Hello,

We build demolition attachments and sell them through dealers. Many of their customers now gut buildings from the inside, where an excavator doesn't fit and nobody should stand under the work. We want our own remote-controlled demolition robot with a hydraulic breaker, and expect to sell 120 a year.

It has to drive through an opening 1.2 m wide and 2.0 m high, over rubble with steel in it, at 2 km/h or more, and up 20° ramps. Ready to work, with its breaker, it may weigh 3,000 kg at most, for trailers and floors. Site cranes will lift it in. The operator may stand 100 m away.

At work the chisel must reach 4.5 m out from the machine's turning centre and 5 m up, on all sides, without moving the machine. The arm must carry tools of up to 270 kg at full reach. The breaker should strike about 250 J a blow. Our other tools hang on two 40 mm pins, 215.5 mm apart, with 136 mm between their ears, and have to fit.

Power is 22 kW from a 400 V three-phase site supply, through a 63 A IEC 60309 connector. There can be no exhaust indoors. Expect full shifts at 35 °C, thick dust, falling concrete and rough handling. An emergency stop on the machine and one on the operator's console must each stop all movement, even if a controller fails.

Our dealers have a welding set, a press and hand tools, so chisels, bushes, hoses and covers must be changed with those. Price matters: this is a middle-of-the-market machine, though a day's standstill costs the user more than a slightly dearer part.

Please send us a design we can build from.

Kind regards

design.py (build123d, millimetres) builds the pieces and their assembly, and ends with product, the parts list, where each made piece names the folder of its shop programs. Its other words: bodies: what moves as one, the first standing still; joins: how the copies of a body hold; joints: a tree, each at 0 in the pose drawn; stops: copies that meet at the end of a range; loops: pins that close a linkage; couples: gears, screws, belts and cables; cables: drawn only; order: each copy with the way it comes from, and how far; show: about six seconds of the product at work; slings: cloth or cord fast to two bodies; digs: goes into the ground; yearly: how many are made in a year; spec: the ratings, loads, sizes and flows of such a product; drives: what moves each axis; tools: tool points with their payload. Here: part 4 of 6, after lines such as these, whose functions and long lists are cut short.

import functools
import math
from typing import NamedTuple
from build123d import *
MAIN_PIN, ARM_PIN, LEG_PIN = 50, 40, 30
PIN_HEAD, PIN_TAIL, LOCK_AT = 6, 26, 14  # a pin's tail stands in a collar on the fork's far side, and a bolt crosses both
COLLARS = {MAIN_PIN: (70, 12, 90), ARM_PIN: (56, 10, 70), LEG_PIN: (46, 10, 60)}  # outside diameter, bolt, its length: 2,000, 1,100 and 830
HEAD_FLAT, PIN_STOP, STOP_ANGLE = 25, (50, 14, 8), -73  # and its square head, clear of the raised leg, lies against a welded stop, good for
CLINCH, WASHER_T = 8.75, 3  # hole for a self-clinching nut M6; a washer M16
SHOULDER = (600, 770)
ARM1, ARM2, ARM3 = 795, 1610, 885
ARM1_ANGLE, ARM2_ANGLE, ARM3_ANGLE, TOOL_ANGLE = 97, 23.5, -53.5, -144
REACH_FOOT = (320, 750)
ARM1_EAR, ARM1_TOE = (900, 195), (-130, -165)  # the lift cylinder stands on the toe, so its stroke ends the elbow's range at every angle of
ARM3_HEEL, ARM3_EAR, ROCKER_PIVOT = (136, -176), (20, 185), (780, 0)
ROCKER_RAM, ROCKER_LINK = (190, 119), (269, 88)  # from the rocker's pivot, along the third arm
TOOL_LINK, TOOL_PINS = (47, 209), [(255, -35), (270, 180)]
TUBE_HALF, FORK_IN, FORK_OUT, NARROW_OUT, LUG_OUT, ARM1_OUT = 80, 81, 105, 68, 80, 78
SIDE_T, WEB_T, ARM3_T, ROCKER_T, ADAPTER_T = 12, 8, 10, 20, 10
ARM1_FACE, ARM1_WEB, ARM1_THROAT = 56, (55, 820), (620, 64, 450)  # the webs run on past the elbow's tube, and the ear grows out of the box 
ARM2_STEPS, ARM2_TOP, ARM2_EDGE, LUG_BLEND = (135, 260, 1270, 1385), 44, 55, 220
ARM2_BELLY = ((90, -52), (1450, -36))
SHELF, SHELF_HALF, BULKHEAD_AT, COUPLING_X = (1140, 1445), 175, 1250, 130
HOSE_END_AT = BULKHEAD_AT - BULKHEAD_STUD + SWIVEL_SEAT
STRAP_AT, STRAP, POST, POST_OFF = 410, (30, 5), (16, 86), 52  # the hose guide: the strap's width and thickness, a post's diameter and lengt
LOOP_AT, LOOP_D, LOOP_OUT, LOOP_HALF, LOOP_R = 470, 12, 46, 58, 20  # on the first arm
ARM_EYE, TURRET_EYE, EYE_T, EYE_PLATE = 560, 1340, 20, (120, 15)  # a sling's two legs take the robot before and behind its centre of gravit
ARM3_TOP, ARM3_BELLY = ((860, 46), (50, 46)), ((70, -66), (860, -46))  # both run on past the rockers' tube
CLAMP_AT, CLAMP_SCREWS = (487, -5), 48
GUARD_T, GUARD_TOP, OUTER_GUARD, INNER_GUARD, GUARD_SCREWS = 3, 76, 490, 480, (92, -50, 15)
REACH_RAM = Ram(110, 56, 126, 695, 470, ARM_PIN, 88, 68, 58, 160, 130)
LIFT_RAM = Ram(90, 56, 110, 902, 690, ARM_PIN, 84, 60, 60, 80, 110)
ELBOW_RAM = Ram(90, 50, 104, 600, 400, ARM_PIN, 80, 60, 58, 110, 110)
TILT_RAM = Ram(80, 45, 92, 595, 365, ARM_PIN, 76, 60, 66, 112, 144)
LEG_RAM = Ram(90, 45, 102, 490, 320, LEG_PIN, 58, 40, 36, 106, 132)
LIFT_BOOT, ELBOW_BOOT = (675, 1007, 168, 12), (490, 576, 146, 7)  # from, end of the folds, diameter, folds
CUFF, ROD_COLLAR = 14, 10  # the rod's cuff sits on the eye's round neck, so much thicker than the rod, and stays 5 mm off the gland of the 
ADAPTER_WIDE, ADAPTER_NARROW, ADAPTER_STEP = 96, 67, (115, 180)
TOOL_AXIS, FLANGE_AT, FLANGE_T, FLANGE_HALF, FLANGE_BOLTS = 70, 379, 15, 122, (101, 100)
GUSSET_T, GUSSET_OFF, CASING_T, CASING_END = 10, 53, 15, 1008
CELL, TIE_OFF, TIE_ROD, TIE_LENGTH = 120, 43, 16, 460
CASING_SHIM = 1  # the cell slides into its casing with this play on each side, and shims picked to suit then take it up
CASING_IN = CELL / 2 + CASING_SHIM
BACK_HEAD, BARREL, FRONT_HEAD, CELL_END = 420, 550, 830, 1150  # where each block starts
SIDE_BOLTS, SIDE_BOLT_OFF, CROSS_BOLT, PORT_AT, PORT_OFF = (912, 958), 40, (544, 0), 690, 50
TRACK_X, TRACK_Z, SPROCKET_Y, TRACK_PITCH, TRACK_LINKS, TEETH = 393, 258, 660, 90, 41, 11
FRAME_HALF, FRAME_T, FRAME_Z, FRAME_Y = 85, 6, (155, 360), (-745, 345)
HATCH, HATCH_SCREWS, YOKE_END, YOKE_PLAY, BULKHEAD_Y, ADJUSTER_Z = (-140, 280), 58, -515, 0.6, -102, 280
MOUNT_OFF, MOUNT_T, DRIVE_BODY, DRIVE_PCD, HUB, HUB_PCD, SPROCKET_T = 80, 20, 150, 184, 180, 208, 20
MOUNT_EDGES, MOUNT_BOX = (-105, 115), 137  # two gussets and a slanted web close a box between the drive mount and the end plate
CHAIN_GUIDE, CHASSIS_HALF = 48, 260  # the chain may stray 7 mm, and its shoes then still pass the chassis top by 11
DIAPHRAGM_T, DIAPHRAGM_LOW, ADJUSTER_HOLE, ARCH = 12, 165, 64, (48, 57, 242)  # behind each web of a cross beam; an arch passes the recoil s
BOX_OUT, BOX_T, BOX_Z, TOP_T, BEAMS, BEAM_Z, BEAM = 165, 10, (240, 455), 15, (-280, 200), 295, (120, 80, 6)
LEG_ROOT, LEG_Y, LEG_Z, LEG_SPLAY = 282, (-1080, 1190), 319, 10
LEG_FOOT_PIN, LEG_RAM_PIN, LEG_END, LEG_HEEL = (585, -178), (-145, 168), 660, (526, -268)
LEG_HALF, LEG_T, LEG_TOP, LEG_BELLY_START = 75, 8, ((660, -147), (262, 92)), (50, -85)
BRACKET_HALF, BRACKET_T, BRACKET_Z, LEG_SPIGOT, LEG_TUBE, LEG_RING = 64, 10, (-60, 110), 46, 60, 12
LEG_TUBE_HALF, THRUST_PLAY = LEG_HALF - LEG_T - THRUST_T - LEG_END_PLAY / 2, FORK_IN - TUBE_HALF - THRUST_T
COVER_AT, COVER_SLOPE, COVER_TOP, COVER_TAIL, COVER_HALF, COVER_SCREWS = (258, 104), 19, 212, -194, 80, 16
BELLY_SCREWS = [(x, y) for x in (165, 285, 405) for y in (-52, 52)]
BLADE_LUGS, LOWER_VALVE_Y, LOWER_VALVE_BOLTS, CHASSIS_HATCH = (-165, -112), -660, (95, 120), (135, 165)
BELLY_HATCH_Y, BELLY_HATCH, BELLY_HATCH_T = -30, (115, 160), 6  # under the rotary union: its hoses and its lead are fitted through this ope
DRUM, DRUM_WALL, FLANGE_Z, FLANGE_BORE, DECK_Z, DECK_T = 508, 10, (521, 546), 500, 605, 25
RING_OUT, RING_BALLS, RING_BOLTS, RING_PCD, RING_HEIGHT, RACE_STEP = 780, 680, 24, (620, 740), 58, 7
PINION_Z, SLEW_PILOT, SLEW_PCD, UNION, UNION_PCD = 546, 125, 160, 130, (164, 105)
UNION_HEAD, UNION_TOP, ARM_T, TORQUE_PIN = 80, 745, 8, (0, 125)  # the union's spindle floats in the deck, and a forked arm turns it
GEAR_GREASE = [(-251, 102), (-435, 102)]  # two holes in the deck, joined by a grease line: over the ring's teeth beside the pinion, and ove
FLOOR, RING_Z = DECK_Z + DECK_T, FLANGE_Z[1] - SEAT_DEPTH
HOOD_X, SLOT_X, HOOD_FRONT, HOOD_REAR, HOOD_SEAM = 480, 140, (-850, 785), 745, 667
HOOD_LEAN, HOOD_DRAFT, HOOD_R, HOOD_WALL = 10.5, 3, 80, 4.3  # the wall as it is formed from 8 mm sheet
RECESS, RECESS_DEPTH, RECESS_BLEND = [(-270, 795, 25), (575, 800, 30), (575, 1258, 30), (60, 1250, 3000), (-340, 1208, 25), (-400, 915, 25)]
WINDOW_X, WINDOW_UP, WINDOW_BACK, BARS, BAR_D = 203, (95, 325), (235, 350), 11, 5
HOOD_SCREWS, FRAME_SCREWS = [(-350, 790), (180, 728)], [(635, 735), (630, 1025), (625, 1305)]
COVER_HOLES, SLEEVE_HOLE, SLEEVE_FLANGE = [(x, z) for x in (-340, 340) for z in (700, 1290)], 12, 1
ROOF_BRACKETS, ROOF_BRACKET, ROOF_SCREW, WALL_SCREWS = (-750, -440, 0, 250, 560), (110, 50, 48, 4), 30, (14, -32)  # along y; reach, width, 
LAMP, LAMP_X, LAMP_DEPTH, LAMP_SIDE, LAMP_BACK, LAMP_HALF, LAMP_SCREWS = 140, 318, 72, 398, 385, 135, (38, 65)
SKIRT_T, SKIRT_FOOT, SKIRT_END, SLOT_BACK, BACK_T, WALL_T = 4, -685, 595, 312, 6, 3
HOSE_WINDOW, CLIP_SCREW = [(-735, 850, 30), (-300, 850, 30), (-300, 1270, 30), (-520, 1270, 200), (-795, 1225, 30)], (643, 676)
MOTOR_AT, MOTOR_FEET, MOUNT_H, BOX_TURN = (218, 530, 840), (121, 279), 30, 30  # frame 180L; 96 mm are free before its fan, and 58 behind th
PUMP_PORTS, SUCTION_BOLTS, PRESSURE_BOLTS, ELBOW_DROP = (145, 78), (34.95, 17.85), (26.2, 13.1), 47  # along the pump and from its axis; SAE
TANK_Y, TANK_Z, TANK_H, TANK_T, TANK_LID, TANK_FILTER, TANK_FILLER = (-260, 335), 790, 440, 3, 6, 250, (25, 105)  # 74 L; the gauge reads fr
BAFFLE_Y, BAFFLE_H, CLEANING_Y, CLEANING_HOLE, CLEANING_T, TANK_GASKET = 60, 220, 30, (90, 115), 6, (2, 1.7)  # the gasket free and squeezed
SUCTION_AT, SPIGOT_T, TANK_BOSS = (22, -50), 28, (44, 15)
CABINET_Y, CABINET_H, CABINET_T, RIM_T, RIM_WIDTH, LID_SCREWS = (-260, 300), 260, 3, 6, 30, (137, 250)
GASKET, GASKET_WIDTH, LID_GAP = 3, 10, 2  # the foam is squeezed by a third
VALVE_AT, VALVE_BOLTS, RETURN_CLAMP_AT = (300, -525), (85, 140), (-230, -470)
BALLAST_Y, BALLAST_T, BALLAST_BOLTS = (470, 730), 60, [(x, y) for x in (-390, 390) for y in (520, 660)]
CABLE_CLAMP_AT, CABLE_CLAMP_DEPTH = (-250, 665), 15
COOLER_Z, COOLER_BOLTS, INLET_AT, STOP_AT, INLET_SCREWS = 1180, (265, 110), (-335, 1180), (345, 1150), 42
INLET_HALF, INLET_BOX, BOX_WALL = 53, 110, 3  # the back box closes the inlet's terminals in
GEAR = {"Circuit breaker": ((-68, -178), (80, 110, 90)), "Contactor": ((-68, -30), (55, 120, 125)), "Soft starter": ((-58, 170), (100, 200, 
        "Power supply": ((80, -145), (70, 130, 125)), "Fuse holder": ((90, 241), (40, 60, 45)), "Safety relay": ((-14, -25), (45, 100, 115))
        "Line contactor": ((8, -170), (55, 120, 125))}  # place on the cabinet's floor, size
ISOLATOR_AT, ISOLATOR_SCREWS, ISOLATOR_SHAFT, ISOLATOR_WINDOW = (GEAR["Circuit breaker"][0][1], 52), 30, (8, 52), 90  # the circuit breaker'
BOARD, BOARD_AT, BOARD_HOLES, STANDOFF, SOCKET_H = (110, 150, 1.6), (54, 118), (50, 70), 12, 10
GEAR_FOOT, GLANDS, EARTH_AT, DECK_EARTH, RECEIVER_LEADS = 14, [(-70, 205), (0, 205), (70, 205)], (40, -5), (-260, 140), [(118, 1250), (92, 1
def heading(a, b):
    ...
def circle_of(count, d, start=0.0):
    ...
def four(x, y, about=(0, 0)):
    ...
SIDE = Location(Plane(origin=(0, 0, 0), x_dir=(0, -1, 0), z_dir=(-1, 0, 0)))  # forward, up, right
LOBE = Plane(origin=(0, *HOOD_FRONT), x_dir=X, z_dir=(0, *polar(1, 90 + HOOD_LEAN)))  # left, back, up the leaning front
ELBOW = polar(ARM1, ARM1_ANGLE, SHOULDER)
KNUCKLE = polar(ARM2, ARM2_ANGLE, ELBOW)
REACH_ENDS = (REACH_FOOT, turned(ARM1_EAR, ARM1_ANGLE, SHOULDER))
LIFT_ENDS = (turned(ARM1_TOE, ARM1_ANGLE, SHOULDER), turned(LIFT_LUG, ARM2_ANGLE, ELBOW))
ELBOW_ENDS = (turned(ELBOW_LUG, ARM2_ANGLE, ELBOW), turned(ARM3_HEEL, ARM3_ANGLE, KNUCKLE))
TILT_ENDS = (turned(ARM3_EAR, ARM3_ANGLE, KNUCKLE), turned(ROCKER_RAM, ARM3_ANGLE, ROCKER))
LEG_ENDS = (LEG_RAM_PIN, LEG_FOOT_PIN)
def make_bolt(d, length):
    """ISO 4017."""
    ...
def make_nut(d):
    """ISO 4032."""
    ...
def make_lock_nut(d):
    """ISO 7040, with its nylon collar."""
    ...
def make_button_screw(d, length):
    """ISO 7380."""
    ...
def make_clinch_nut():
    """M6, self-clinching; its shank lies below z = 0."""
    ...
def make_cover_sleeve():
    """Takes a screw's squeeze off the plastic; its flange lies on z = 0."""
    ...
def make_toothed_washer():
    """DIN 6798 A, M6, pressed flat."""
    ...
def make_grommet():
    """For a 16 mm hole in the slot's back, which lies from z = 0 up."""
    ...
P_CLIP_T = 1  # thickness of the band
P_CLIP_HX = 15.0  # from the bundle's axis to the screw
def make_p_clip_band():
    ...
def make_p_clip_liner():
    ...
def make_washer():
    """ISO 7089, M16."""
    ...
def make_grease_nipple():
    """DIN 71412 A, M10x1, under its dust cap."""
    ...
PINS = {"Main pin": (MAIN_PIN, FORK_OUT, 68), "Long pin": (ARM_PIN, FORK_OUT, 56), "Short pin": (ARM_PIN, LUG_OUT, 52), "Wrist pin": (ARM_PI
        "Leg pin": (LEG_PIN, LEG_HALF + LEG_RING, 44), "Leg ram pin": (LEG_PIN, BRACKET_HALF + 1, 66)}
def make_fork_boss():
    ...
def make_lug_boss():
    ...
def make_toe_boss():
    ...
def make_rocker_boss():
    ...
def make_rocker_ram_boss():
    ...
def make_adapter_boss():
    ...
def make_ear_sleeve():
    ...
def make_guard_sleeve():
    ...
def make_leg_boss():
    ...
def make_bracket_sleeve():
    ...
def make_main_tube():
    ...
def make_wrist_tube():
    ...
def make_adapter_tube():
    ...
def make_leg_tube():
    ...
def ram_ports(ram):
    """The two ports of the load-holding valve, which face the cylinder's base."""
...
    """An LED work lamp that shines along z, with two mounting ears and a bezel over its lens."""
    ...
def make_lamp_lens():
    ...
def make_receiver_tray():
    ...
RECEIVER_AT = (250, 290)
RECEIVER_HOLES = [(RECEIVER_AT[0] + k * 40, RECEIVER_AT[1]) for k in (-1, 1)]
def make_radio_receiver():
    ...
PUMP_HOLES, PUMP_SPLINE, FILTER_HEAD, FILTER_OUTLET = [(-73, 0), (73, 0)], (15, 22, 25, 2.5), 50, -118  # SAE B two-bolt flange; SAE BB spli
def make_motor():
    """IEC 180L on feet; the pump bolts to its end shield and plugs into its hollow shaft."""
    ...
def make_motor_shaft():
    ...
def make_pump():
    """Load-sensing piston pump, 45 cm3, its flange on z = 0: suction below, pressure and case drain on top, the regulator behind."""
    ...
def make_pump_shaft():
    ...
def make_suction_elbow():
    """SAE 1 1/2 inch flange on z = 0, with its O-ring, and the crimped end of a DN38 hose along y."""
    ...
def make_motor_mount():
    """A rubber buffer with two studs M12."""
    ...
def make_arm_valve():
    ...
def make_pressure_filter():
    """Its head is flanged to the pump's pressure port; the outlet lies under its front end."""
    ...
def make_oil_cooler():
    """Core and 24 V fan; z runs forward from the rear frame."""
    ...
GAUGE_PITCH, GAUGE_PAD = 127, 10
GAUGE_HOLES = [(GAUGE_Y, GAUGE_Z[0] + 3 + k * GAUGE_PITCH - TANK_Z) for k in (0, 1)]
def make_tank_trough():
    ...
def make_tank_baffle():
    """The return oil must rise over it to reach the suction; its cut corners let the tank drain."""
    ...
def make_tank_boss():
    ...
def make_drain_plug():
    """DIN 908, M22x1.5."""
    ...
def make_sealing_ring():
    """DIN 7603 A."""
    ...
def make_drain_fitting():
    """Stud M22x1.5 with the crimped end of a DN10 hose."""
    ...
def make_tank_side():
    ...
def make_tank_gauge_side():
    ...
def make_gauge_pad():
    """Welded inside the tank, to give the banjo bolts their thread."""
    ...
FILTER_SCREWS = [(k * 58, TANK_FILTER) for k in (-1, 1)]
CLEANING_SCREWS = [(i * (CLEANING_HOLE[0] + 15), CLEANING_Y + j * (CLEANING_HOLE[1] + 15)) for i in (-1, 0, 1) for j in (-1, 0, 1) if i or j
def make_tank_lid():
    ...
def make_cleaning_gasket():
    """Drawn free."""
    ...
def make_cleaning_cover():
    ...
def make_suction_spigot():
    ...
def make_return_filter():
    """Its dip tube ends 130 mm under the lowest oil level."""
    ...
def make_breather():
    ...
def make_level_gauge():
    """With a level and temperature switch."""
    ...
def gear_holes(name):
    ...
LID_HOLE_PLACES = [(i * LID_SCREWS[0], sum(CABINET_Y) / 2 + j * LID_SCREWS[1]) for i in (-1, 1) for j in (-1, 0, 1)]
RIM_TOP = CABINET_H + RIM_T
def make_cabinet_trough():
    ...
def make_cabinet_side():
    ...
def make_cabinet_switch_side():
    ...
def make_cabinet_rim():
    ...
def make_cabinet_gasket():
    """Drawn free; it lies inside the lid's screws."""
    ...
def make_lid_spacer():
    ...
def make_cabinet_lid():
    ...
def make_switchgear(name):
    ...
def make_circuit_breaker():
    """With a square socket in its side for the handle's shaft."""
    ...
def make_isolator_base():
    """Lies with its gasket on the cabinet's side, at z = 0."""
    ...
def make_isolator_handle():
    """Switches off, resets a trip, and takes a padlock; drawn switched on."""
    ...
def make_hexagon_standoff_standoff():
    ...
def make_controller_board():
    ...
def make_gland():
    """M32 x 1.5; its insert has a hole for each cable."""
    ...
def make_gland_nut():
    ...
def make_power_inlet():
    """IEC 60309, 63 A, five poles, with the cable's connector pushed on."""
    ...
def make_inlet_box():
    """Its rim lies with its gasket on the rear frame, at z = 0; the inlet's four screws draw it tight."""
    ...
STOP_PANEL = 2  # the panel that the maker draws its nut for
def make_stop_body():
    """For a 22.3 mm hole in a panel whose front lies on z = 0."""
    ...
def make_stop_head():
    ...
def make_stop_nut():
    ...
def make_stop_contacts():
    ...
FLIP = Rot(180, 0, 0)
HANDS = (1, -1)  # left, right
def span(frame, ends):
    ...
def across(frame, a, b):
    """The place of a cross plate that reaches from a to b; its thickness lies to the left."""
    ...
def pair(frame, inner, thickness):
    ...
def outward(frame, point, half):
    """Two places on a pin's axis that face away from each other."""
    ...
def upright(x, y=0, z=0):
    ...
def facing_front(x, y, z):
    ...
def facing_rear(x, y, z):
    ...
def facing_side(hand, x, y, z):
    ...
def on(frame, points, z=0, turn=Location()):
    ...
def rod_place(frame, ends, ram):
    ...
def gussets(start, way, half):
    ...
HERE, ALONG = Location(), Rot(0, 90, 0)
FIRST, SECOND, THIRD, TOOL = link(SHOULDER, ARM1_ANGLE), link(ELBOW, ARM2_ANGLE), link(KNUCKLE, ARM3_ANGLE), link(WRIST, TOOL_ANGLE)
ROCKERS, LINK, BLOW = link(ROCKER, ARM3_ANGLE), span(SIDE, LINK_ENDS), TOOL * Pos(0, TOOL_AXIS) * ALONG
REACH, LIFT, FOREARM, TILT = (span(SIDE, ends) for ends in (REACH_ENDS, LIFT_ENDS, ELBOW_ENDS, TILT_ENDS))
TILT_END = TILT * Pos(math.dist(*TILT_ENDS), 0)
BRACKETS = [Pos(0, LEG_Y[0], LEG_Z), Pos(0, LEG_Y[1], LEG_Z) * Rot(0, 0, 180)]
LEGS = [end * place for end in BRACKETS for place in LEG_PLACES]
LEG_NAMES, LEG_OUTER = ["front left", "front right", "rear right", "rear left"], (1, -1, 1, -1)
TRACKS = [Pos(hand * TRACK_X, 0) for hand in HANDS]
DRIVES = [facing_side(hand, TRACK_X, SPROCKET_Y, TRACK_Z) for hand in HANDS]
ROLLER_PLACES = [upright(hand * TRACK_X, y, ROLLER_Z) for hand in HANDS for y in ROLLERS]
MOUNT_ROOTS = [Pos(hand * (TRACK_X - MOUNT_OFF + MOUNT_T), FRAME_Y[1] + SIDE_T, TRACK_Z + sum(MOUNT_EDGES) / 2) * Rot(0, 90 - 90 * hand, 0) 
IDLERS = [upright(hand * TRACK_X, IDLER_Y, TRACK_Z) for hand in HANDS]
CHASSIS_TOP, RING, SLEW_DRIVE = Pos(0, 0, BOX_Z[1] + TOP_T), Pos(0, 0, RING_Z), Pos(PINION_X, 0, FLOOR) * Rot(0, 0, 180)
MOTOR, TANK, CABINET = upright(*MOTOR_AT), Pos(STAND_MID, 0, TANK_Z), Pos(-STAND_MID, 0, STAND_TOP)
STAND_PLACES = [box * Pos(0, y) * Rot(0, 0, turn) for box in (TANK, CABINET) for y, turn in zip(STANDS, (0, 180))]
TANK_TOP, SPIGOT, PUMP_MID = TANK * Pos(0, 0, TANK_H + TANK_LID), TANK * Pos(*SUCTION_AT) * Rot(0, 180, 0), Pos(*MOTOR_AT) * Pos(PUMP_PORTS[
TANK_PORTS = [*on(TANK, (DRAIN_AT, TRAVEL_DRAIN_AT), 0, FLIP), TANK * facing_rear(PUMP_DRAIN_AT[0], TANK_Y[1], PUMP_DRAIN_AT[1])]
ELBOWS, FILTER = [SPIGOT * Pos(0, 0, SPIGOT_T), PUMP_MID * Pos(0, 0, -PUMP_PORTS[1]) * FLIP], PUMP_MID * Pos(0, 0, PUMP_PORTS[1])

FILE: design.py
ROOF_PLACES = [roof_place(y, hand) for hand in HANDS for y in ROOF_BRACKETS]
ROOF_SEATS = [place * ROOF_HOLE * Pos(0, 0, HOOD_WALL + 0.12) for place in ROOF_PLACES]
WALL_SEATS = [place * facing_side(1, 0, k * WALL_SCREWS[0], WALL_SCREWS[1]) for place in ROOF_PLACES for k in (-1, 1)]
RETURN_CLAMP, P_CLIP = Pos(*RETURN_CLAMP_AT, FLOOR) * Rot(0, 0, -90), facing_side(1, HOOD_IN - SKIRT_T, *CLIP_SCREW) * FLIP * Rot(0, 0, -45) * Pos(-P_CLIP_HX, 0)
LAMPS = [Location(LOBE) * Pos(0, 0, LAMP_MID) * Rot(0, turn, 0) for turn in (0, 180)]
LAMP_FACES = [lamp * facing_front(LAMP_X, LAMP_DEPTH - GUARD_T, 0) for lamp in LAMPS]
GLAND_PLACES = [CABINET * facing_front(x, CABINET_Y[0], z) for x, z in GLANDS] + [CABINET * facing_rear(x, CABINET_Y[1], z) for x, z in GLANDS]
COVER_SEATS = [facing_side(hand, HOOD_X, *at) for hand in HANDS for at in HOOD_SCREWS + FRAME_SCREWS] + [facing_rear(x, HOOD_REAR, z) for x, z in COVER_HOLES]
INLET, STOP, COOLER = facing_rear(INLET_AT[0], REAR_WEB, INLET_AT[1]), facing_rear(STOP_AT[0], REAR_WEB, STOP_AT[1]), facing_front(0, REAR_WEB - SKIRT_T - RAIL_T, COOLER_Z)
CABLE_CLAMP = Pos(*CABLE_CLAMP_AT, DECK_Z - BALLAST_T) * FLIP
BACK_BOX, ISOLATOR = INLET * Pos(0, 0, -SKIRT_T) * FLIP, CABINET * facing_side(-1, STAND_HALF, *ISOLATOR_AT)


class Pivot(NamedTuple):
    """A pin: its place with the head toward z and its bolt or flat toward x, its piece, the body that carries it, and the body whose bushes it runs in."""
    place: Location
    pin: str
    body: str
    bushed: str = ""


def head_left(frame, point, turn=0):
    return frame * Pos(*point) * Rot(0, 0, turn) * FLIP


PIVOTS = {
    "shoulder": Pivot(SIDE * Pos(*SHOULDER) * Rot(0, 0, 90), "Main pin", "turret", "first arm"),  # this pin and the reach cylinder's draw out to the right, away from the arm valve
    "elbow": Pivot(head_left(SIDE, ELBOW), "Main pin", "second arm", "first arm"),
    "forearm": Pivot(head_left(SIDE, KNUCKLE), "Main pin", "second arm", "third arm"),
    "reach foot": Pivot(SIDE * Pos(*REACH_FOOT) * Rot(0, 0, 90), "Long pin", "turret"),
    "reach head": Pivot(head_left(FIRST, ARM1_EAR), "Short pin", "first arm"),
    "lift foot": Pivot(head_left(FIRST, ARM1_TOE, heading((0, 0), ARM1_TOE) + 90), "Short pin", "first arm"),
    "lift head": Pivot(head_left(SIDE, LIFT_ENDS[1], ARM2_ANGLE + 90), "Short pin", "second arm"),
    "elbow foot": Pivot(head_left(SIDE, ELBOW_ENDS[0], ARM2_ANGLE + 90), "Short pin", "second arm"),
    "elbow head": Pivot(head_left(SIDE, ELBOW_ENDS[1]), "Short pin", "third arm"),
    "tilt foot": Pivot(head_left(THIRD, ARM3_EAR), "Short pin", "third arm"),
    "rocker": Pivot(head_left(ROCKERS, (0, 0), 90), "Long pin", "rocker", "third arm"),
    "tilt head": Pivot(head_left(ROCKERS, ROCKER_RAM, 70), "Long pin", "rocker"),
    "link": Pivot(head_left(ROCKERS, ROCKER_LINK, 70), "Long pin", "rocker", "link"),
    "tool tilt": Pivot(head_left(TOOL, (0, 0)), "Wrist pin", "tool", "third arm"),
    "tool link": Pivot(head_left(TOOL, TOOL_LINK), "Wrist pin", "tool", "link"),
    "tool front": Pivot(head_left(TOOL, TOOL_PINS[0], -90), "Short pin", "tool"),
    "tool rear": Pivot(head_left(TOOL, TOOL_PINS[1], 135), "Short pin", "tool"),
}
for leg, name, outer, front in zip(LEGS, LEG_NAMES, LEG_OUTER, (1, -1, -1, 1)):
    PIVOTS[f"{name} leg"] = Pivot(leg * Rot(90 - 90 * outer, 0, 0), "Leg pin", f"{name} leg", "chassis")
    PIVOTS[f"{name} head"] = Pivot(leg * Pos(*LEG_FOOT_PIN) * Rot(90 - 90 * front, 0, 0), "Leg pin", f"{name} leg")
    PIVOTS[f"{name} foot"] = Pivot(leg * Pos(*LEG_RAM_PIN) * Rot(0, 0, STOP_ANGLE) * Rot(90 - 90 * outer, 0, 0), "Leg ram pin", "chassis")
NIPPLE_OF = {name: "Tool nipple" if p.body == "tool" else "Grease nipple" for name, p in PIVOTS.items()}
SIZE_OF = {MAIN_PIN: "Main", ARM_PIN: "Arm", LEG_PIN: "Leg"}
BOLTED = {name: p for name, p in PIVOTS.items() if p.pin != "Leg ram pin"}
LOOSE_COLLARS = ("tool front", "tool rear")  # not welded on, so that other tools fit these pins as they are
BUSH_OF = {MAIN_PIN: "Main bush", ARM_PIN: "Wrist bush", LEG_PIN: "Leg bush"}


def pin_places(name):
    return [p.place for p in PIVOTS.values() if p.pin == name]


def nipple_places(kind):
    return [p.place * Pos(0, 0, PINS[p.pin][1] + PIN_HEAD) for name, p in PIVOTS.items() if NIPPLE_OF[name] == kind]


def collar_places(d):
    return [p.place * Pos(0, 0, -PINS[p.pin][1]) for p in BOLTED.values() if PINS[p.pin][0] == d]


def lock_places(d, side):
    """On each collar of that size: under the bolt's head (1) or its nut (-1)."""
    return [place * facing_side(side, COLLARS[d][0] / 2, 0, -LOCK_AT) for place in collar_places(d)]


def tail_places(beyond):
    """So far beyond the fork, on each pin with a circlip."""
    return [place * Pos(0, 0, -PINS["Leg ram pin"][1] - beyond) for place in pin_places("Leg ram pin")]


def tube_places(d):
    return [p.place for p in PIVOTS.values() if p.bushed and PINS[p.pin][0] == d]


def tube_ends(d, beyond):
    """So far beyond both ends of each bushed tube of that size."""
    return [end for place in tube_places(d) for end in outward(place, (0, 0), (LEG_TUBE_HALF if d == LEG_PIN else TUBE_HALF) + beyond)]


def copies(piece, places):
    return [place * piece for place in places]


if __name__ == "__main__":
    assembly = Compound(children=[
        # chassis
        Pos(0, 0, BOX_Z[0] - BOX_T) * make_chassis_floor(),  # Chassis floor-1
        *copies(make_chassis_side(), [upright(BOX_OUT - BOX_T), upright(-BOX_OUT)]),  # Chassis side
        Pos(0, 0, BOX_Z[1]) * make_chassis_top(),  # Chassis top-1
        *copies(make_cross_beam(), [upright(FRAME_HALF - TRACK_X, y, BEAM_Z) for y in BEAMS]),  # Cross beam
        CHASSIS_TOP * make_pedestal_drum(),  # Pedestal drum-1
        Pos(0, 0, FLANGE_Z[0]) * make_pedestal_flange(),  # Pedestal flange-1
        *copies(make_pedestal_gusset(), [CHASSIS_TOP * Rot(0, 0, a) * facing_front(DRUM / 2, GUSSET_T / 2, 0) for a in range(15, 360, 30)]),  # Pedestal gusset
        *copies(make_outer_bracket_plate(), BRACKETS),  # Outer bracket plate
        *copies(make_inner_bracket_plate(), BRACKETS),  # Inner bracket plate
        *copies(make_bracket_floor(), [end * Pos(0, 0, BRACKET_Z[0]) for end in BRACKETS]),  # Bracket floor
        *copies(make_bracket_top(), [end * Pos(0, 0, BRACKET_Z[1] - BRACKET_T) for end in BRACKETS]),  # Bracket top
        *copies(make_bracket_tie(), [end * Pos(0, 0, z) for z in (BRACKET_Z[0], BRACKET_Z[1] - BRACKET_T) for end in BRACKETS]),  # Bracket tie
        *copies(make_blade_lug(), [leg * Pos(s, 0, k * BRACKET_HALF) * Rot(0, -90 * k, 0) * Pos(0, 0, -SIDE_T / 2) for leg, k in zip(LEGS, LEG_OUTER) for s in BLADE_LUGS]),  # Blade lug
        *copies(make_blade_eye(), [end * upright(-SIDE_T / 2) for end in BRACKETS]),  # Blade eye
        *copies(make_leg_tube(), tube_places(LEG_PIN)),  # Leg tube
        *copies(make_bracket_sleeve(), [p for leg in LEGS for p in outward(leg, LEG_RAM_PIN, BRACKET_HALF + 1)]),  # Bracket sleeve
        Pos(0, LOWER_VALVE_Y, BOX_Z[0]) * make_chassis_valve(),  # Chassis valve-1
        *copies(make_bolt(10, 25), on(HERE, four(*LOWER_VALVE_BOLTS, (0, LOWER_VALVE_Y)), BOX_Z[0] + 12)),  # Chassis valve bolt
        CHASSIS_TOP * Pos(0, LOWER_VALVE_Y) * make_chassis_hatch(),  # Chassis hatch-1
        *copies(make_bolt(8, 16), on(CHASSIS_TOP, four(*CHASSIS_HATCH, (0, LOWER_VALVE_Y)), 3)),  # Chassis hatch bolt
        Pos(0, 0, BOX_Z[0] - BOX_T - BELLY_HATCH_T) * make_belly_hatch(),  # Belly hatch-1
        *copies(make_bolt(10, 16), on(HERE, BELLY_HATCH_BOLTS, BOX_Z[0] - BOX_T - BELLY_HATCH_T, FLIP)),  # Belly hatch bolt
        # tracks
        *copies(make_left_frame_half(), TRACKS),  # Left frame half
        *copies(make_right_frame_half(), TRACKS),  # Right frame half
        *copies(make_guide_rail(), [side * Pos(x, 0, z) for side in TRACKS for x in (FRAME_HALF - 31, -FRAME_HALF - 5) for z in GUIDES]),  # Guide rail
        *copies(make_track_bulkhead(), [side * facing_front(0, BULKHEAD_Y + SIDE_T, 0) for side in TRACKS]),  # Track bulkhead
        *copies(make_track_diaphragm(), [side * facing_front(0, y + DIAPHRAGM_T / 2, 0) for side in TRACKS for y in BEAM_WEBS[1:3]]),  # Track diaphragm
        *copies(make_track_arch(), [side * facing_front(0, y + DIAPHRAGM_T / 2, 0) for side in TRACKS for y in BEAM_WEBS[::3]]),  # Track arch
        *copies(make_track_end_plate(), [side * facing_front(0, FRAME_Y[1] + SIDE_T, 0) for side in TRACKS]),  # Track end plate
        *copies(make_drive_mount(), [upright(x, SPROCKET_Y, TRACK_Z) for x in (TRACK_X - MOUNT_OFF, MOUNT_OFF - TRACK_X - MOUNT_T)]),  # Drive mount
        *copies(make_mount_gusset(), [p for root in MOUNT_ROOTS for p in pair(root, (MOUNT_EDGES[1] - MOUNT_EDGES[0]) / 2 - GUSSET_T, GUSSET_T)]),  # Mount gusset
        *copies(make_mount_web(), [across(root, (0, MOUNT_BOX), (MOUNT_BOX, 0)) for root in MOUNT_ROOTS]),  # Mount web
        *copies(make_chain_guide(), [side * upright(x, FRAME_Y[0], FRAME_Z[1]) for side in TRACKS for x in (CHAIN_GUIDE, -CHAIN_GUIDE - WEB_T)]),  # Chain guide
        *copies(make_slide_shoe(), [side * Pos(0, -50, FRAME_Z[1]) for side in TRACKS]),  # Slide shoe
        *copies(make_track_hatch(), [upright(x, *HATCH) for x in (TRACK_X + FRAME_HALF, -TRACK_X - FRAME_HALF - 4)]),  # Track hatch
        *copies(make_button_screw(6, 10), [facing_side(hand, TRACK_X + FRAME_HALF + 4, *at) for hand in HANDS for at in HATCH_HOLES]),  # Track hatch screw
        *copies(make_travel_motor(), DRIVES),  # Travel motor
        *copies(make_travel_hub(), DRIVES),  # Travel hub
        *copies(make_bolt(12, 35), [p for drive in DRIVES for p in on(drive, circle_of(8, DRIVE_PCD, 22.5), -MOUNT_OFF, FLIP)]),  # Travel motor bolt
        *copies(make_sprocket(), [upright(hand * TRACK_X - SPROCKET_T / 2, SPROCKET_Y, TRACK_Z) for hand in HANDS]),  # Sprocket
        *copies(make_bolt(12, 35), [p for drive in DRIVES for p in on(drive, circle_of(8, HUB_PCD, 22.5), SPROCKET_T / 2)]),  # Sprocket bolt
        *copies(make_roller_shaft(), ROLLER_PLACES),  # Roller shaft
        *copies(make_roller_shell(), ROLLER_PLACES),  # Roller shell
        *copies(make_bolt(12, 25), [p for roller in ROLLER_PLACES for p in outward(roller, (0, 0), FRAME_HALF)]),  # Roller bolt
        *copies(make_idler_yoke(), IDLERS),  # Idler yoke
        *copies(make_idler_wheel(), IDLERS),  # Idler wheel
        *copies(make_track_adjuster(), [side * facing_rear(0, YOKE_END, ADJUSTER_Z) for side in TRACKS]),  # Track adjuster
        *copies(make_bolt(16, 35), [side * facing_rear(0, BULKHEAD_Y + SIDE_T, ADJUSTER_Z) for side in TRACKS]),  # Adjuster bolt
        *copies(make_track(), [upright(hand * TRACK_X, SPROCKET_Y, TRACK_Z) for hand in HANDS]),  # Track chain
        # outriggers
        *copies(make_leg_side(), [p for leg in LEGS for p in pair(leg, LEG_HALF - LEG_T, LEG_T)]),  # Leg side
        *copies(make_leg_back(), [leg * LEG_BACK for leg in LEGS]),  # Leg back
        *copies(make_leg_belly(), LEGS),  # Leg belly
        *copies(make_leg_end(), [leg * Pos(LEG_END, 0) * ALONG for leg in LEGS]),  # Leg end
        *copies(make_leg_foot(), [leg * facing_rear((LEG_HEEL[0] + LEG_END + LEG_T) / 2, -LEG_Z, 0) for leg in LEGS]),  # Leg foot
        *copies(make_leg_boss(), [p for leg in LEGS for at in ((0, 0), LEG_FOOT_PIN) for p in outward(leg, at, LEG_HALF)]),  # Leg boss
        *copies(make_leg_belly_cover(), [leg * LEG_BELLY for leg in LEGS]),  # Leg belly cover
        *copies(make_bolt(6, 10), [p for leg in LEGS for p in on(leg * LEG_BELLY, BELLY_SCREWS, 3)]),  # Belly cover bolt
        *copies(make_leg_barrel(), [span(leg, LEG_ENDS) for leg in LEGS]),  # Leg barrel
        *copies(make_leg_rod(), [rod_place(leg, LEG_ENDS, LEG_RAM) for leg in LEGS]),  # Leg rod
        *copies(make_leg_cover(), [leg * LEG_COVER for leg in LEGS]),  # Leg cover
        *copies(make_leg_cover_lid(), [leg * facing_rear(0, COVER_TOP, 0) for leg in LEGS]),  # Leg cover lid
        *copies(make_button_screw(8, 16), [leg * facing_rear(LEG_RAM_PIN[0] + k * COVER_SCREWS, COVER_TOP + GUARD_T, 0) for leg in LEGS for k in (-1, 1)]),  # Leg cover screw
        # slew
        RING * make_slew_inner_race(),  # Slew inner race-1
        RING * make_slew_outer_race(),  # Slew outer race-1
        *copies(make_socket_screw(16, 80), on(RING, circle_of(RING_BOLTS, RING_PCD[0], 180 / RING_BOLTS), RING_HEIGHT - 17)),  # Inner race screw
        *copies(make_washer(), on(HERE, circle_of(RING_BOLTS, RING_PCD[1], 180 / RING_BOLTS), FLOOR)),  # Outer race washer
        *copies(make_bolt(16, 55), on(HERE, circle_of(RING_BOLTS, RING_PCD[1], 180 / RING_BOLTS), FLOOR + WASHER_T)),  # Outer race bolt
        Pos(*ACCESS_AT, FLOOR) * make_access_plug(),  # Access plug-1
        CHASSIS_TOP * make_union_body(),  # Union body-1
        CHASSIS_TOP * make_union_spindle(),  # Union spindle-1
        *copies(make_bolt(12, 30), on(CHASSIS_TOP, circle_of(4, UNION_PCD[0], 45), 15)),  # Union body bolt
        CHASSIS_TOP * Pos(0, 0, UNION_SEAT) * make_torque_arm(),  # Torque arm-1
        *copies(make_socket_screw(10, 20), on(CHASSIS_TOP, UNION_HOLES, UNION_SEAT + ARM_T)),  # Union spindle bolt
        Pos(*TORQUE_PIN, FLOOR) * make_socket_screw(16, 20),  # Torque pin-1
        Pos(0, 0, FLOOR) * make_union_seal(),  # Union seal-1
        *copies(make_grease_fitting(), on(HERE, GEAR_GREASE, FLOOR)),  # Grease fitting
        Pos(*GEAR_GREASE[1], DECK_Z) * FLIP * make_grease_nipple(),  # Gear nipple-1
        SLEW_DRIVE * make_slew_motor(),  # Slew motor-1
        SLEW_DRIVE * make_slew_shaft(),  # Slew shaft-1
        SLEW_DRIVE * Pos(0, 0, PINION_Z - FLOOR) * make_slew_pinion(),  # Slew pinion-1
        SLEW_DRIVE * Pos(0, 0, PINION_Z - FLOOR - 6) * make_pinion_washer(),  # Pinion washer-1
        SLEW_DRIVE * Pos(0, 0, PINION_Z - FLOOR - 6) * FLIP * make_bolt(12, 30),  # Pinion bolt-1
        *copies(make_bolt(12, 35), on(SLEW_DRIVE, circle_of(4, SLEW_PCD, 45), 16)),  # Slew motor bolt
        # turret frame
        Pos(0, 0, DECK_Z) * make_deck(),  # Deck-1
        *copies(make_cheek(), pair(SIDE, FORK_IN, SIDE_T)),  # Cheek
        *copies(make_slot_rib(), [upright(SLOT_X - 6), upright(-SLOT_X)]),  # Slot rib
        *copies(make_slot_wall(), [upright(SLOT_X - WALL_T), upright(-SLOT_X)]),  # Slot wall
        facing_front(0, SLOT_BACK + BACK_T, 0) * make_slot_back(),  # Slot back-1
        facing_front(0, SLOT_BACK, TURRET_EYE - EYE_PLATE[0] / 2) * Rot(0, 0, 90) * make_eye_plate(),  # Eye plate-1
        *copies(make_window_trim(), [upright(SLOT_X - WALL_T), upright(-SLOT_X)]),  # Window trim
        HERE * make_left_skirt(),  # Left skirt-1
        HERE * make_right_skirt(),  # Right skirt-1
        *copies(make_skirt_lug(), on(HERE, SKIRT_BOLTS, FLOOR)),  # Skirt lug
        *copies(make_bolt(8, 35), on(HERE, SKIRT_BOLTS, DECK_Z, FLIP)),  # Skirt bolt
        HERE * make_rear_frame(),  # Rear frame-1
        *copies(make_cooler_rail(), on(COOLER, [(hand * COOLER_BOLTS[0], 0) for hand in HANDS], -RAIL_T)),  # Cooler rail
        *copies(make_tank_stand(), STAND_PLACES[:2]),  # Tank stand
        *copies(make_stand(), STAND_PLACES[2:]),  # Stand
        Pos(0, 0, DECK_Z - BALLAST_T) * make_ballast(),  # Ballast-1
        *copies(make_bolt(16, 55), on(HERE, BALLAST_BOLTS, FLOOR)),  # Ballast bolt
        CABLE_CLAMP * make_hose_clamp(),  # Cable clamp-1
        *copies(make_bolt(8, 55), on(HERE, CABLE_CLAMP_HOLES, DECK_Z - BALLAST_T - 46, FLIP)),  # Cable clamp bolt
        RETURN_CLAMP * make_hose_clamp(),  # Return clamp-1
        *copies(make_bolt(8, 60), on(HERE, RETURN_CLAMP_HOLES, FLOOR + 46)),  # Return clamp bolt
        P_CLIP * make_p_clip_band(),  # Line clip-1
        P_CLIP * make_p_clip_liner(),  # Line clip liner-1
        facing_side(1, HOOD_IN, *CLIP_SCREW) * make_button_screw(6, 16),  # Line clip screw-1
        P_CLIP * Pos(P_CLIP_HX, 0, 2 * P_CLIP_T + 0.2) * make_lock_nut(6),  # Line clip nut-1
        # power pack
        *copies(make_motor_mount(), on(HERE, MOTOR_HOLES, FLOOR)),  # Motor mount
        *copies(make_lock_nut(12), on(HERE, MOTOR_HOLES, FLOOR + MOUNT_H + 20)),  # Motor nut
        MOTOR * make_motor(),  # Motor-1
        MOTOR * make_motor_shaft(),  # Motor shaft-1
        MOTOR * make_pump(),  # Pump-1
        MOTOR * make_pump_shaft(),  # Pump shaft-1
        *copies(make_bolt(12, 35), on(MOTOR, PUMP_HOLES, 16)),  # Pump bolt
        FILTER * make_pressure_filter(),  # Pressure filter-1
        *copies(make_socket_screw(10, 65), on(FILTER, four(*PRESSURE_BOLTS), FILTER_HEAD)),  # Pressure filter screw
        *copies(make_suction_elbow(), ELBOWS),  # Suction elbow
        *copies(make_socket_screw(12, 30), [p for elbow in ELBOWS for p in on(elbow, four(*SUCTION_BOLTS), 16)]),  # Elbow screw
        Pos(*VALVE_AT, FLOOR) * make_arm_valve(),  # Arm valve-1
        *copies(make_bolt(10, 30), on(HERE, four(*VALVE_BOLTS, VALVE_AT), FLOOR + 12)),  # Deck bolt
        COOLER * make_oil_cooler(),  # Oil cooler-1
        *copies(make_bolt(8, 12), on(COOLER, four(*COOLER_BOLTS), 4)),  # Cooler bolt
        TANK * make_tank_trough(),  # Tank trough-1
        TANK * upright(-STAND_HALF) * make_tank_side(),  # Tank side-1
        TANK * upright(STAND_HALF - TANK_T) * make_tank_gauge_side(),  # Tank gauge side-1
        TANK * upright(STAND_HALF - TANK_T - GAUGE_PAD) * make_gauge_pad(),  # Gauge pad-1
        TANK * Pos(0, 0, TANK_H) * make_tank_lid(),  # Tank lid-1
        TANK * facing_front(0, BAFFLE_Y, TANK_T) * make_tank_baffle(),  # Tank baffle-1
        SPIGOT * make_suction_spigot(),  # Suction spigot-1
        *copies(make_tank_boss(), TANK_PORTS),  # Tank boss
        TANK_PORTS[0] * Pos(0, 0, TANK_BOSS[1]) * make_sealing_ring(),  # Sealing ring-1
        TANK_PORTS[0] * Pos(0, 0, TANK_BOSS[1] + 1.5) * make_drain_plug(),  # Drain plug-1
        *copies(make_drain_fitting(), [place * Pos(0, 0, TANK_BOSS[1]) for place in TANK_PORTS[1:]]),  # Drain fitting
        TANK_TOP * make_cleaning_gasket(),  # Cleaning gasket-1
        TANK_TOP * Pos(0, 0, TANK_GASKET[1]) * make_cleaning_cover(),  # Cleaning cover-1

        *copies(make_bolt(6, 16), on(TANK_TOP, CLEANING_SCREWS, TANK_GASKET[1] + CLEANING_T)),  # Cleaning cover bolt
        TANK_TOP * Pos(0, TANK_FILTER) * make_return_filter(),  # Return filter-1
        *copies(make_bolt(6, 16), on(TANK_TOP, FILTER_SCREWS, 10)),  # Filter bolt
        TANK_TOP * Pos(*TANK_FILLER, TANK_GASKET[1] + CLEANING_T) * make_breather(),  # Breather-1
        TANK * upright(STAND_HALF, *GAUGE_HOLES[0]) * make_level_gauge(),  # Level gauge-1
        *copies(make_bolt(10, 35), [TANK * upright(STAND_HALF + 20, *at) for at in GAUGE_HOLES]),  # Banjo bolt
        *copies(make_stand_lug(), [place * facing_front(x, 0, 0) for place in STAND_PLACES for x, _ in STAND_HOLES]),  # Stand lug
        *copies(make_bolt(8, 16), [place * facing_front(x, -5, z) for place in STAND_PLACES for x, z in STAND_HOLES]),  # Stand bolt
        # electrics
        CABINET * make_cabinet_trough(),  # Cabinet trough-1
        CABINET * upright(STAND_HALF - CABINET_T) * make_cabinet_side(),  # Cabinet side-1
        CABINET * upright(-STAND_HALF) * make_cabinet_switch_side(),  # Cabinet switch side-1
        CABINET * Pos(0, 0, CABINET_H) * make_cabinet_rim(),  # Cabinet rim-1
        CABINET * Pos(0, 0, RIM_TOP) * make_cabinet_gasket(),  # Cabinet gasket-1
        *copies(make_lid_spacer(), on(CABINET, LID_HOLE_PLACES, RIM_TOP)),  # Lid spacer
        CABINET * Pos(0, 0, RIM_TOP + LID_GAP) * make_cabinet_lid(),  # Cabinet lid-1
        *copies(make_button_screw(6, 12), on(CABINET, LID_HOLE_PLACES, RIM_TOP + LID_GAP + CABINET_T)),  # Cabinet lid screw
        CABINET * Pos(*GEAR["Circuit breaker"][0], CABINET_T) * make_circuit_breaker(),  # Circuit breaker-1
        ISOLATOR * make_isolator_base(),  # Isolator base-1
        ISOLATOR * make_isolator_handle(),  # Isolator handle-1
        *copies(make_clinch_nut(), on(ISOLATOR, four(ISOLATOR_SCREWS, ISOLATOR_SCREWS), -CABINET_T, FLIP)),  # Isolator nut
        *copies(make_button_screw(6, 16), on(ISOLATOR, four(ISOLATOR_SCREWS, ISOLATOR_SCREWS), 6)),  # Isolator screw
        CABINET * Pos(*GEAR["Line contactor"][0], CABINET_T) * make_switchgear("Line contactor"),  # Line contactor-1
        CABINET * Pos(*GEAR["Contactor"][0], CABINET_T) * make_switchgear("Contactor"),  # Contactor-1
        CABINET * Pos(*GEAR["Soft starter"][0], CABINET_T) * make_switchgear("Soft starter"),  # Soft starter-1
        CABINET * Pos(*GEAR["Power supply"][0], CABINET_T) * make_switchgear("Power supply"),  # Power supply-1
        CABINET * Pos(*GEAR["Fuse holder"][0], CABINET_T) * make_switchgear("Fuse holder"),  # Fuse holder-1
        CABINET * Pos(*GEAR["Safety relay"][0], CABINET_T) * make_switchgear("Safety relay"),  # Safety relay-1
        *copies(make_button_screw(5, 16), on(CABINET, [at for name in GEAR for at in gear_holes(name)], 0, FLIP)),  # Switchgear screw
        *copies(make_hexagon_standoff_standoff(), on(CABINET, four(*BOARD_HOLES, BOARD_AT), CABINET_T)),  # Standoff
        *copies(make_button_screw(3, 8), on(CABINET, four(*BOARD_HOLES, BOARD_AT), 0, FLIP)),  # Standoff screw
        CABINET * Pos(*BOARD_AT, CABINET_T + STANDOFF) * make_controller_board(),  # Controller board-1
        *copies(make_button_screw(3, 6), on(CABINET, four(*BOARD_HOLES, BOARD_AT), CABINET_T + STANDOFF + BOARD[2])),  # Board screw
        CABINET * Pos(*EARTH_AT) * FLIP * make_bolt(6, 16),  # Earth stud-1
        *copies(make_toothed_washer(), [CABINET * Pos(*EARTH_AT, CABINET_T), Pos(*DECK_EARTH, FLOOR)]),  # Earth washer
        Pos(*DECK_EARTH, FLOOR + 0.7) * make_bolt(6, 10),  # Deck earth bolt-1
        CABINET * Pos(*EARTH_AT, CABINET_T + 0.7) * make_nut(6),  # Earth nut-1
        *copies(make_gland(), GLAND_PLACES),  # Gland
        *copies(make_gland_nut(), [p * Pos(0, 0, -CABINET_T) * FLIP for p in GLAND_PLACES]),  # Gland nut
        BACK_BOX * make_inlet_box(),  # Inlet box-1
        BACK_BOX * Pos(0, 0, INLET_BOX) * make_gland(),  # Inlet gland-1
        INLET * make_power_inlet(),  # Power inlet-1
        *copies(make_button_screw(6, 20), on(INLET, four(INLET_SCREWS, INLET_SCREWS), 6)),  # Inlet screw
        STOP * make_stop_body(),  # Stop button body-1
        STOP * make_stop_head(),  # Stop button head-1
        STOP * Pos(0, 0, STOP_PANEL - SKIRT_T) * make_stop_nut(),  # Stop button nut-1
        STOP * make_stop_contacts(),  # Stop button contacts-1
        # lamps and hood
        *copies(make_lamp_bracket(), LAMPS),  # Lamp bracket
        *copies(make_clinch_nut(), [facing_side(hand, SLOT_X + GUARD_T, *at) for hand in HANDS for at in LAMP_HOLES]),  # Lamp bracket nut
        *copies(make_lamp_bar(), [lamp * Pos(0, 0, (k - (BARS - 1) / 2) * (WINDOW_UP[1] - WINDOW_UP[0]) / (BARS + 1)) for lamp in LAMPS for k in range(BARS)]),  # Lamp bar
        *copies(make_lamp(), LAMP_FACES),  # Lamp
        *copies(make_lamp_lens(), LAMP_FACES),  # Lamp lens
        *copies(make_bolt(6, 16), [p for face in LAMP_FACES for p in on(face, LAMP_BOLTS, -GUARD_T, FLIP)]),  # Lamp bolt
        *copies(make_lock_nut(6), [p for face in LAMP_FACES for p in on(face, LAMP_BOLTS, LAMP_EAR)]),  # Lamp nut
        *copies(make_button_screw(6, 10), [facing_side(hand, SLOT_X - WALL_T, *at) * FLIP for hand in HANDS for at in LAMP_HOLES]),  # Lamp bracket screw
        HERE * make_left_hood(),  # Left hood-1
        upright(HOOD_X - RECESS_DEPTH - HOOD_WALL) * make_gauge_trim(),  # Gauge trim-1
        SERVICE * make_service_lid(),  # Service lid-1
        *copies(make_lid_latch(), LATCHES),  # Lid latch
        *copies(make_lid_latch_nut(), LATCHES),  # Lid latch nut
        *copies(make_lid_latch_tongue(), LATCHES),  # Lid latch tongue
        HERE * make_right_hood(),  # Right hood-1
        HERE * make_rear_cover(),  # Rear cover-1
        *copies(make_clinch_nut(), [place * Pos(0, 0, -HOOD_WALL - SKIRT_T) * FLIP for place in COVER_SEATS]),  # Cover nut
        *copies(make_cover_sleeve(), COVER_SEATS + ROOF_SEATS),  # Cover sleeve
        *copies(make_button_screw(6, 16), [place * Pos(0, 0, SLEEVE_FLANGE) for place in COVER_SEATS + ROOF_SEATS]),  # Cover screw
        *copies(make_roof_bracket(), ROOF_PLACES),  # Roof bracket
        *copies(make_clinch_nut(), [place * ROOF_HOLE * Pos(0, 0, -ROOF_BRACKET[3]) * FLIP for place in ROOF_PLACES]),  # Roof nut
        *copies(make_clinch_nut(), [place * Pos(0, 0, ROOF_BRACKET[3]) for place in WALL_SEATS]),  # Wall nut
        *copies(make_button_screw(6, 12), [place * Pos(0, 0, -WALL_T) * FLIP for place in WALL_SEATS]),  # Wall screw
        *copies(make_clinch_nut(), [facing_rear(x, SLOT_BACK + BACK_T, z) for x, z in LID_HOLES]),  # Top cover nut
        HERE * make_top_cover(),  # Top cover-1
        *copies(make_roof_stay(), [upright(SLOT_X - WALL_T), upright(-SLOT_X)]),  # Roof stay
        *copies(make_button_screw(6, 16), [facing_front(x, SLOT_BACK - GUARD_T, z) for x, z in LID_HOLES]),  # Top cover screw
        TRAY * make_receiver_tray(),  # Receiver tray-1
        TRAY * Pos(*RECEIVER_AT) * make_radio_receiver(),  # Radio receiver-1
        *copies(make_button_screw(6, 16), on(TRAY, RECEIVER_HOLES, -2, FLIP)),  # Receiver screw
        *copies(make_clinch_nut(), [facing_side(1, SLOT_X, *at) for at in TRAY_HOLES]),  # Tray nut
        *copies(make_grommet(), [facing_front(x, SLOT_BACK + BACK_T, z) for x, z in RECEIVER_LEADS]),  # Grommet
        *copies(make_button_screw(6, 10), [facing_side(1, SLOT_X - WALL_T - 2, *at) * FLIP for at in TRAY_HOLES]),  # Tray screw
        # first and second arm
        *copies(make_first_arm_side(), pair(FIRST, ARM1_OUT - SIDE_T, SIDE_T)),  # First arm side
        *copies(make_first_arm_web(), [across(FIRST, (ARM1_WEB[0], v), (ARM1_WEB[1], v)) for v in (-ARM1_FACE, ARM1_FACE - WEB_T)]),  # First arm web
        *copies(make_main_tube(), tube_places(MAIN_PIN)),  # Main tube
        *copies(make_ear_sleeve(), outward(FIRST, ARM1_EAR, LUG_OUT)),  # Ear sleeve
        *copies(make_toe_boss(), outward(FIRST, ARM1_TOE, ARM1_OUT)),  # Toe boss
        *copies(make_hose_loop(), [FIRST * Pos(LOOP_AT, 0, -hand * ARM1_OUT) * Rot(0, 90 * hand, 0) for hand in HANDS]),  # Hose loop
        SECOND * make_second_arm_left_side(),  # Second arm left side-1
        SECOND * make_second_arm_right_side(),  # Second arm right side-1
        across(SECOND, (110, ARM2_TOP - WEB_T), (ARM2, ARM2_TOP - WEB_T)) * make_second_arm_top(),  # Second arm top-1
        across(SECOND, *ARM2_BELLY) * make_second_arm_belly(),  # Second arm belly-1
        *copies(make_fork_boss(), [p for at in (SHOULDER, ELBOW, KNUCKLE) for p in outward(SIDE, at, FORK_IN + SIDE_T)]),  # Fork boss
        *copies(make_lug_boss(), [p for at in (LIFT_ENDS[1], *ELBOW_ENDS) for p in outward(SIDE, at, NARROW_OUT)] + outward(SIDE, REACH_FOOT, FORK_IN + SIDE_T)),  # Lug boss
        across(SECOND, *((u, ARM2_EDGE) for u in SHELF)) * make_coupling_shelf(),  # Coupling shelf-1
        *copies(make_coupling_bulkhead(), [SECOND * Pos(BULKHEAD_AT - 6, 0) * ALONG, SECOND * Pos(BULKHEAD_AT, 0) * Rot(0, -90, 0)]),  # Coupling bulkhead
        *copies(make_strap_post(), [p for at in POST_PLACES for p in outward(SECOND, at, NARROW_OUT)]),  # Strap post
        *copies(make_hose_strap(), outward(SECOND, (STRAP_AT, 0), NARROW_OUT + POST[1])),  # Hose strap
        *copies(make_bolt(8, 16), [p for at in POST_PLACES for p in outward(SECOND, at, NARROW_OUT + POST[1] + STRAP[1])]),  # Strap bolt
        *copies(make_lifting_eye(), [SECOND * Pos(ARM_EYE, ARM2_TOP, -EYE_T / 2), upright(-EYE_T / 2, SLOT_BACK - EYE_PLATE[1], TURRET_EYE) * Rot(0, 0, 90)]),  # Lifting eye
        *copies(make_quick_coupling(), [SECOND * Pos(BULKHEAD_AT, 0, -hand * COUPLING_X) * ALONG for hand in HANDS]),  # Quick coupling
        *copies(make_bulkhead_nut(), [SECOND * Pos(BULKHEAD_AT - 6, 0, -hand * COUPLING_X) * Rot(0, -90, 0) for hand in HANDS]),  # Bulkhead nut
        *copies(make_hose_end(), [SECOND * Pos(HOSE_END_AT, 0, -hand * COUPLING_X) * Rot(0, -90, 0) for hand in HANDS]),  # Hose end
        # third arm and tilt linkage
        *copies(make_third_arm_side(), pair(THIRD, NARROW_OUT - ARM3_T, ARM3_T)),  # Third arm side
        across(THIRD, *ARM3_TOP) * make_third_arm_top(),  # Third arm top-1
        across(THIRD, *ARM3_BELLY) * make_third_arm_belly(),  # Third arm belly-1
        *copies(make_guard_sleeve(), outward(THIRD, ARM3_EAR, LUG_OUT)),  # Guard sleeve
        *copies(make_wrist_tube(), tube_places(ARM_PIN)),  # Wrist tube
        *copies(make_hose_clamp(), outward(THIRD, CLAMP_AT, NARROW_OUT)),  # Hose clamp
        *copies(make_bolt(8, 55), [p for at in CLAMP_HOLES for p in outward(THIRD, at, NARROW_OUT + 46)]),  # Hose clamp bolt
        *copies(make_rocker(), pair(ROCKERS, FORK_IN, ROCKER_T)),  # Rocker
        *copies(make_rocker_boss(), [p for at in ((0, 0), ROCKER_LINK) for p in outward(ROCKERS, at, FORK_IN + ROCKER_T)]),  # Rocker boss
        *copies(make_rocker_ram_boss(), outward(ROCKERS, ROCKER_RAM, FORK_IN + ROCKER_T)),  # Rocker ram boss
        LINK * Pos(0, 0, -LINK_WIDTH / 2) * make_link_web(),  # Link web-1
        # arm cylinders
        REACH * make_reach_barrel(),  # Reach barrel-1
        rod_place(SIDE, REACH_ENDS, REACH_RAM) * make_reach_rod(),  # Reach rod-1
        LIFT * make_lift_barrel(),  # Lift barrel-1
        rod_place(SIDE, LIFT_ENDS, LIFT_RAM) * make_lift_rod(),  # Lift rod-1
        LIFT * ALONG * make_lift_bellows(),  # Lift bellows-1
        LIFT * Pos(LIFT_BOOT[0], 0) * ALONG * make_band_clamp(LIFT_RAM.tube),  # Lift band-1
        LIFT * Pos(cuff_end(LIFT_RAM, LIFT_ENDS) - CUFF + 1, 0) * ALONG * make_band_clamp(LIFT_RAM.rod + ROD_COLLAR),  # Rod band-1
        FOREARM * make_elbow_barrel(),  # Elbow barrel-1
        rod_place(SIDE, ELBOW_ENDS, ELBOW_RAM) * make_elbow_rod(),  # Elbow rod-1
        FOREARM * ALONG * make_elbow_bellows(),  # Elbow bellows-1
        FOREARM * Pos(ELBOW_BOOT[0], 0) * ALONG * make_band_clamp(ELBOW_RAM.tube),  # Elbow band-1
        TILT * make_tilt_barrel(),  # Tilt barrel-1
        rod_place(SIDE, TILT_ENDS, TILT_RAM) * make_tilt_rod(),  # Tilt rod-1
        *copies(make_ram_fitting(), [place * Pos(*port) * Rot(0, -90, 0) for place, size in ((LIFT, LIFT_RAM), (FOREARM, ELBOW_RAM), (TILT, TILT_RAM)) for port in ram_ports(size)]),  # Ram fitting
        TILT * make_outer_guard(),  # Outer guard-1
        TILT_END * make_inner_guard(),  # Inner guard-1
        *copies(make_button_screw(8, 16), [place * facing_rear(x, top, k * GUARD_SCREWS[2]) for place, x, top in ((TILT, GUARD_SCREWS[0], GUARD_TOP), (TILT_END, GUARD_SCREWS[1], GUARD_TOP - GUARD_T - 1)) for k in (-1, 1)]),  # Guard screw
        # adapter, bracket and casing
        TOOL * make_adapter_left_side(),  # Adapter left side-1
        TOOL * make_adapter_right_side(),  # Adapter right side-1
        across(TOOL, (ADAPTER_WEB, 228), (ADAPTER_WEB, 0)) * make_adapter_web(),  # Adapter web-1
        across(TOOL, (ADAPTER_WEB + 12, 218), (FLANGE_AT, 218)) * make_adapter_cover(),  # Adapter cover-1
        *copies(make_adapter_boss(), [p for at in ((0, 0), TOOL_LINK) for p in outward(TOOL, at, ADAPTER_T - ADAPTER_WIDE)[::-1]]),  # Adapter boss
        *copies(make_adapter_tube(), on(TOOL, TOOL_PINS)),  # Adapter tube
        *copies(make_bracket_ear(), pair(TOOL, LUG_OUT - SIDE_T, SIDE_T)),  # Bracket ear
        *copies(make_breaker_flange(), [BLOW * Pos(0, 0, z) for z in (FLANGE_AT - FLANGE_T, FLANGE_AT)]),  # Breaker flange
        *copies(make_bracket_gusset(), gussets(FLANGE_AT - FLANGE_T, -1, LUG_OUT)),  # Bracket gusset
        *copies(make_casing_gusset(), gussets(FLANGE_AT + FLANGE_T, 1, CASING_IN + CASING_T)),  # Casing gusset
        *copies(make_bolt(16, 55), on(BLOW, FLANGE_HOLES, FLANGE_AT - FLANGE_T, FLIP)),  # Flange bolt
        *copies(make_lock_nut(16), on(BLOW, FLANGE_HOLES, FLANGE_AT + FLANGE_T)),  # Flange nut
        *copies(make_casing_side(), pair(TOOL, CASING_IN, CASING_T)),  # Casing side
        *copies(make_casing_shim(), [p for at in SHIM_PLACES for p in pair(TOOL * Pos(*at), CELL / 2, CASING_SHIM)]),  # Casing shim
        across(TOOL, *CASING_BACK) * make_casing_back(),  # Casing back-1
        across(TOOL, *CASING_BELLY) * make_casing_belly(),  # Casing belly-1
        *copies(make_casing_bolt(), [p for at in CASING_HOLES for p in outward(TOOL, at, CASING_IN + CASING_T)]),  # Casing bolt
        outward(TOOL, CROSS_BOLT, CASING_IN + CASING_T)[0] * make_bolt(16, 180),  # Cross bolt-1
        outward(TOOL, CROSS_BOLT, CASING_IN + CASING_T)[1] * make_lock_nut(16),  # Cross nut-1
        # breaker
        BLOW * Pos(0, 0, BACK_HEAD) * make_back_head(),  # Back head-1
        BLOW * Pos(0, 0, BARREL) * make_breaker_barrel(),  # Breaker barrel-1
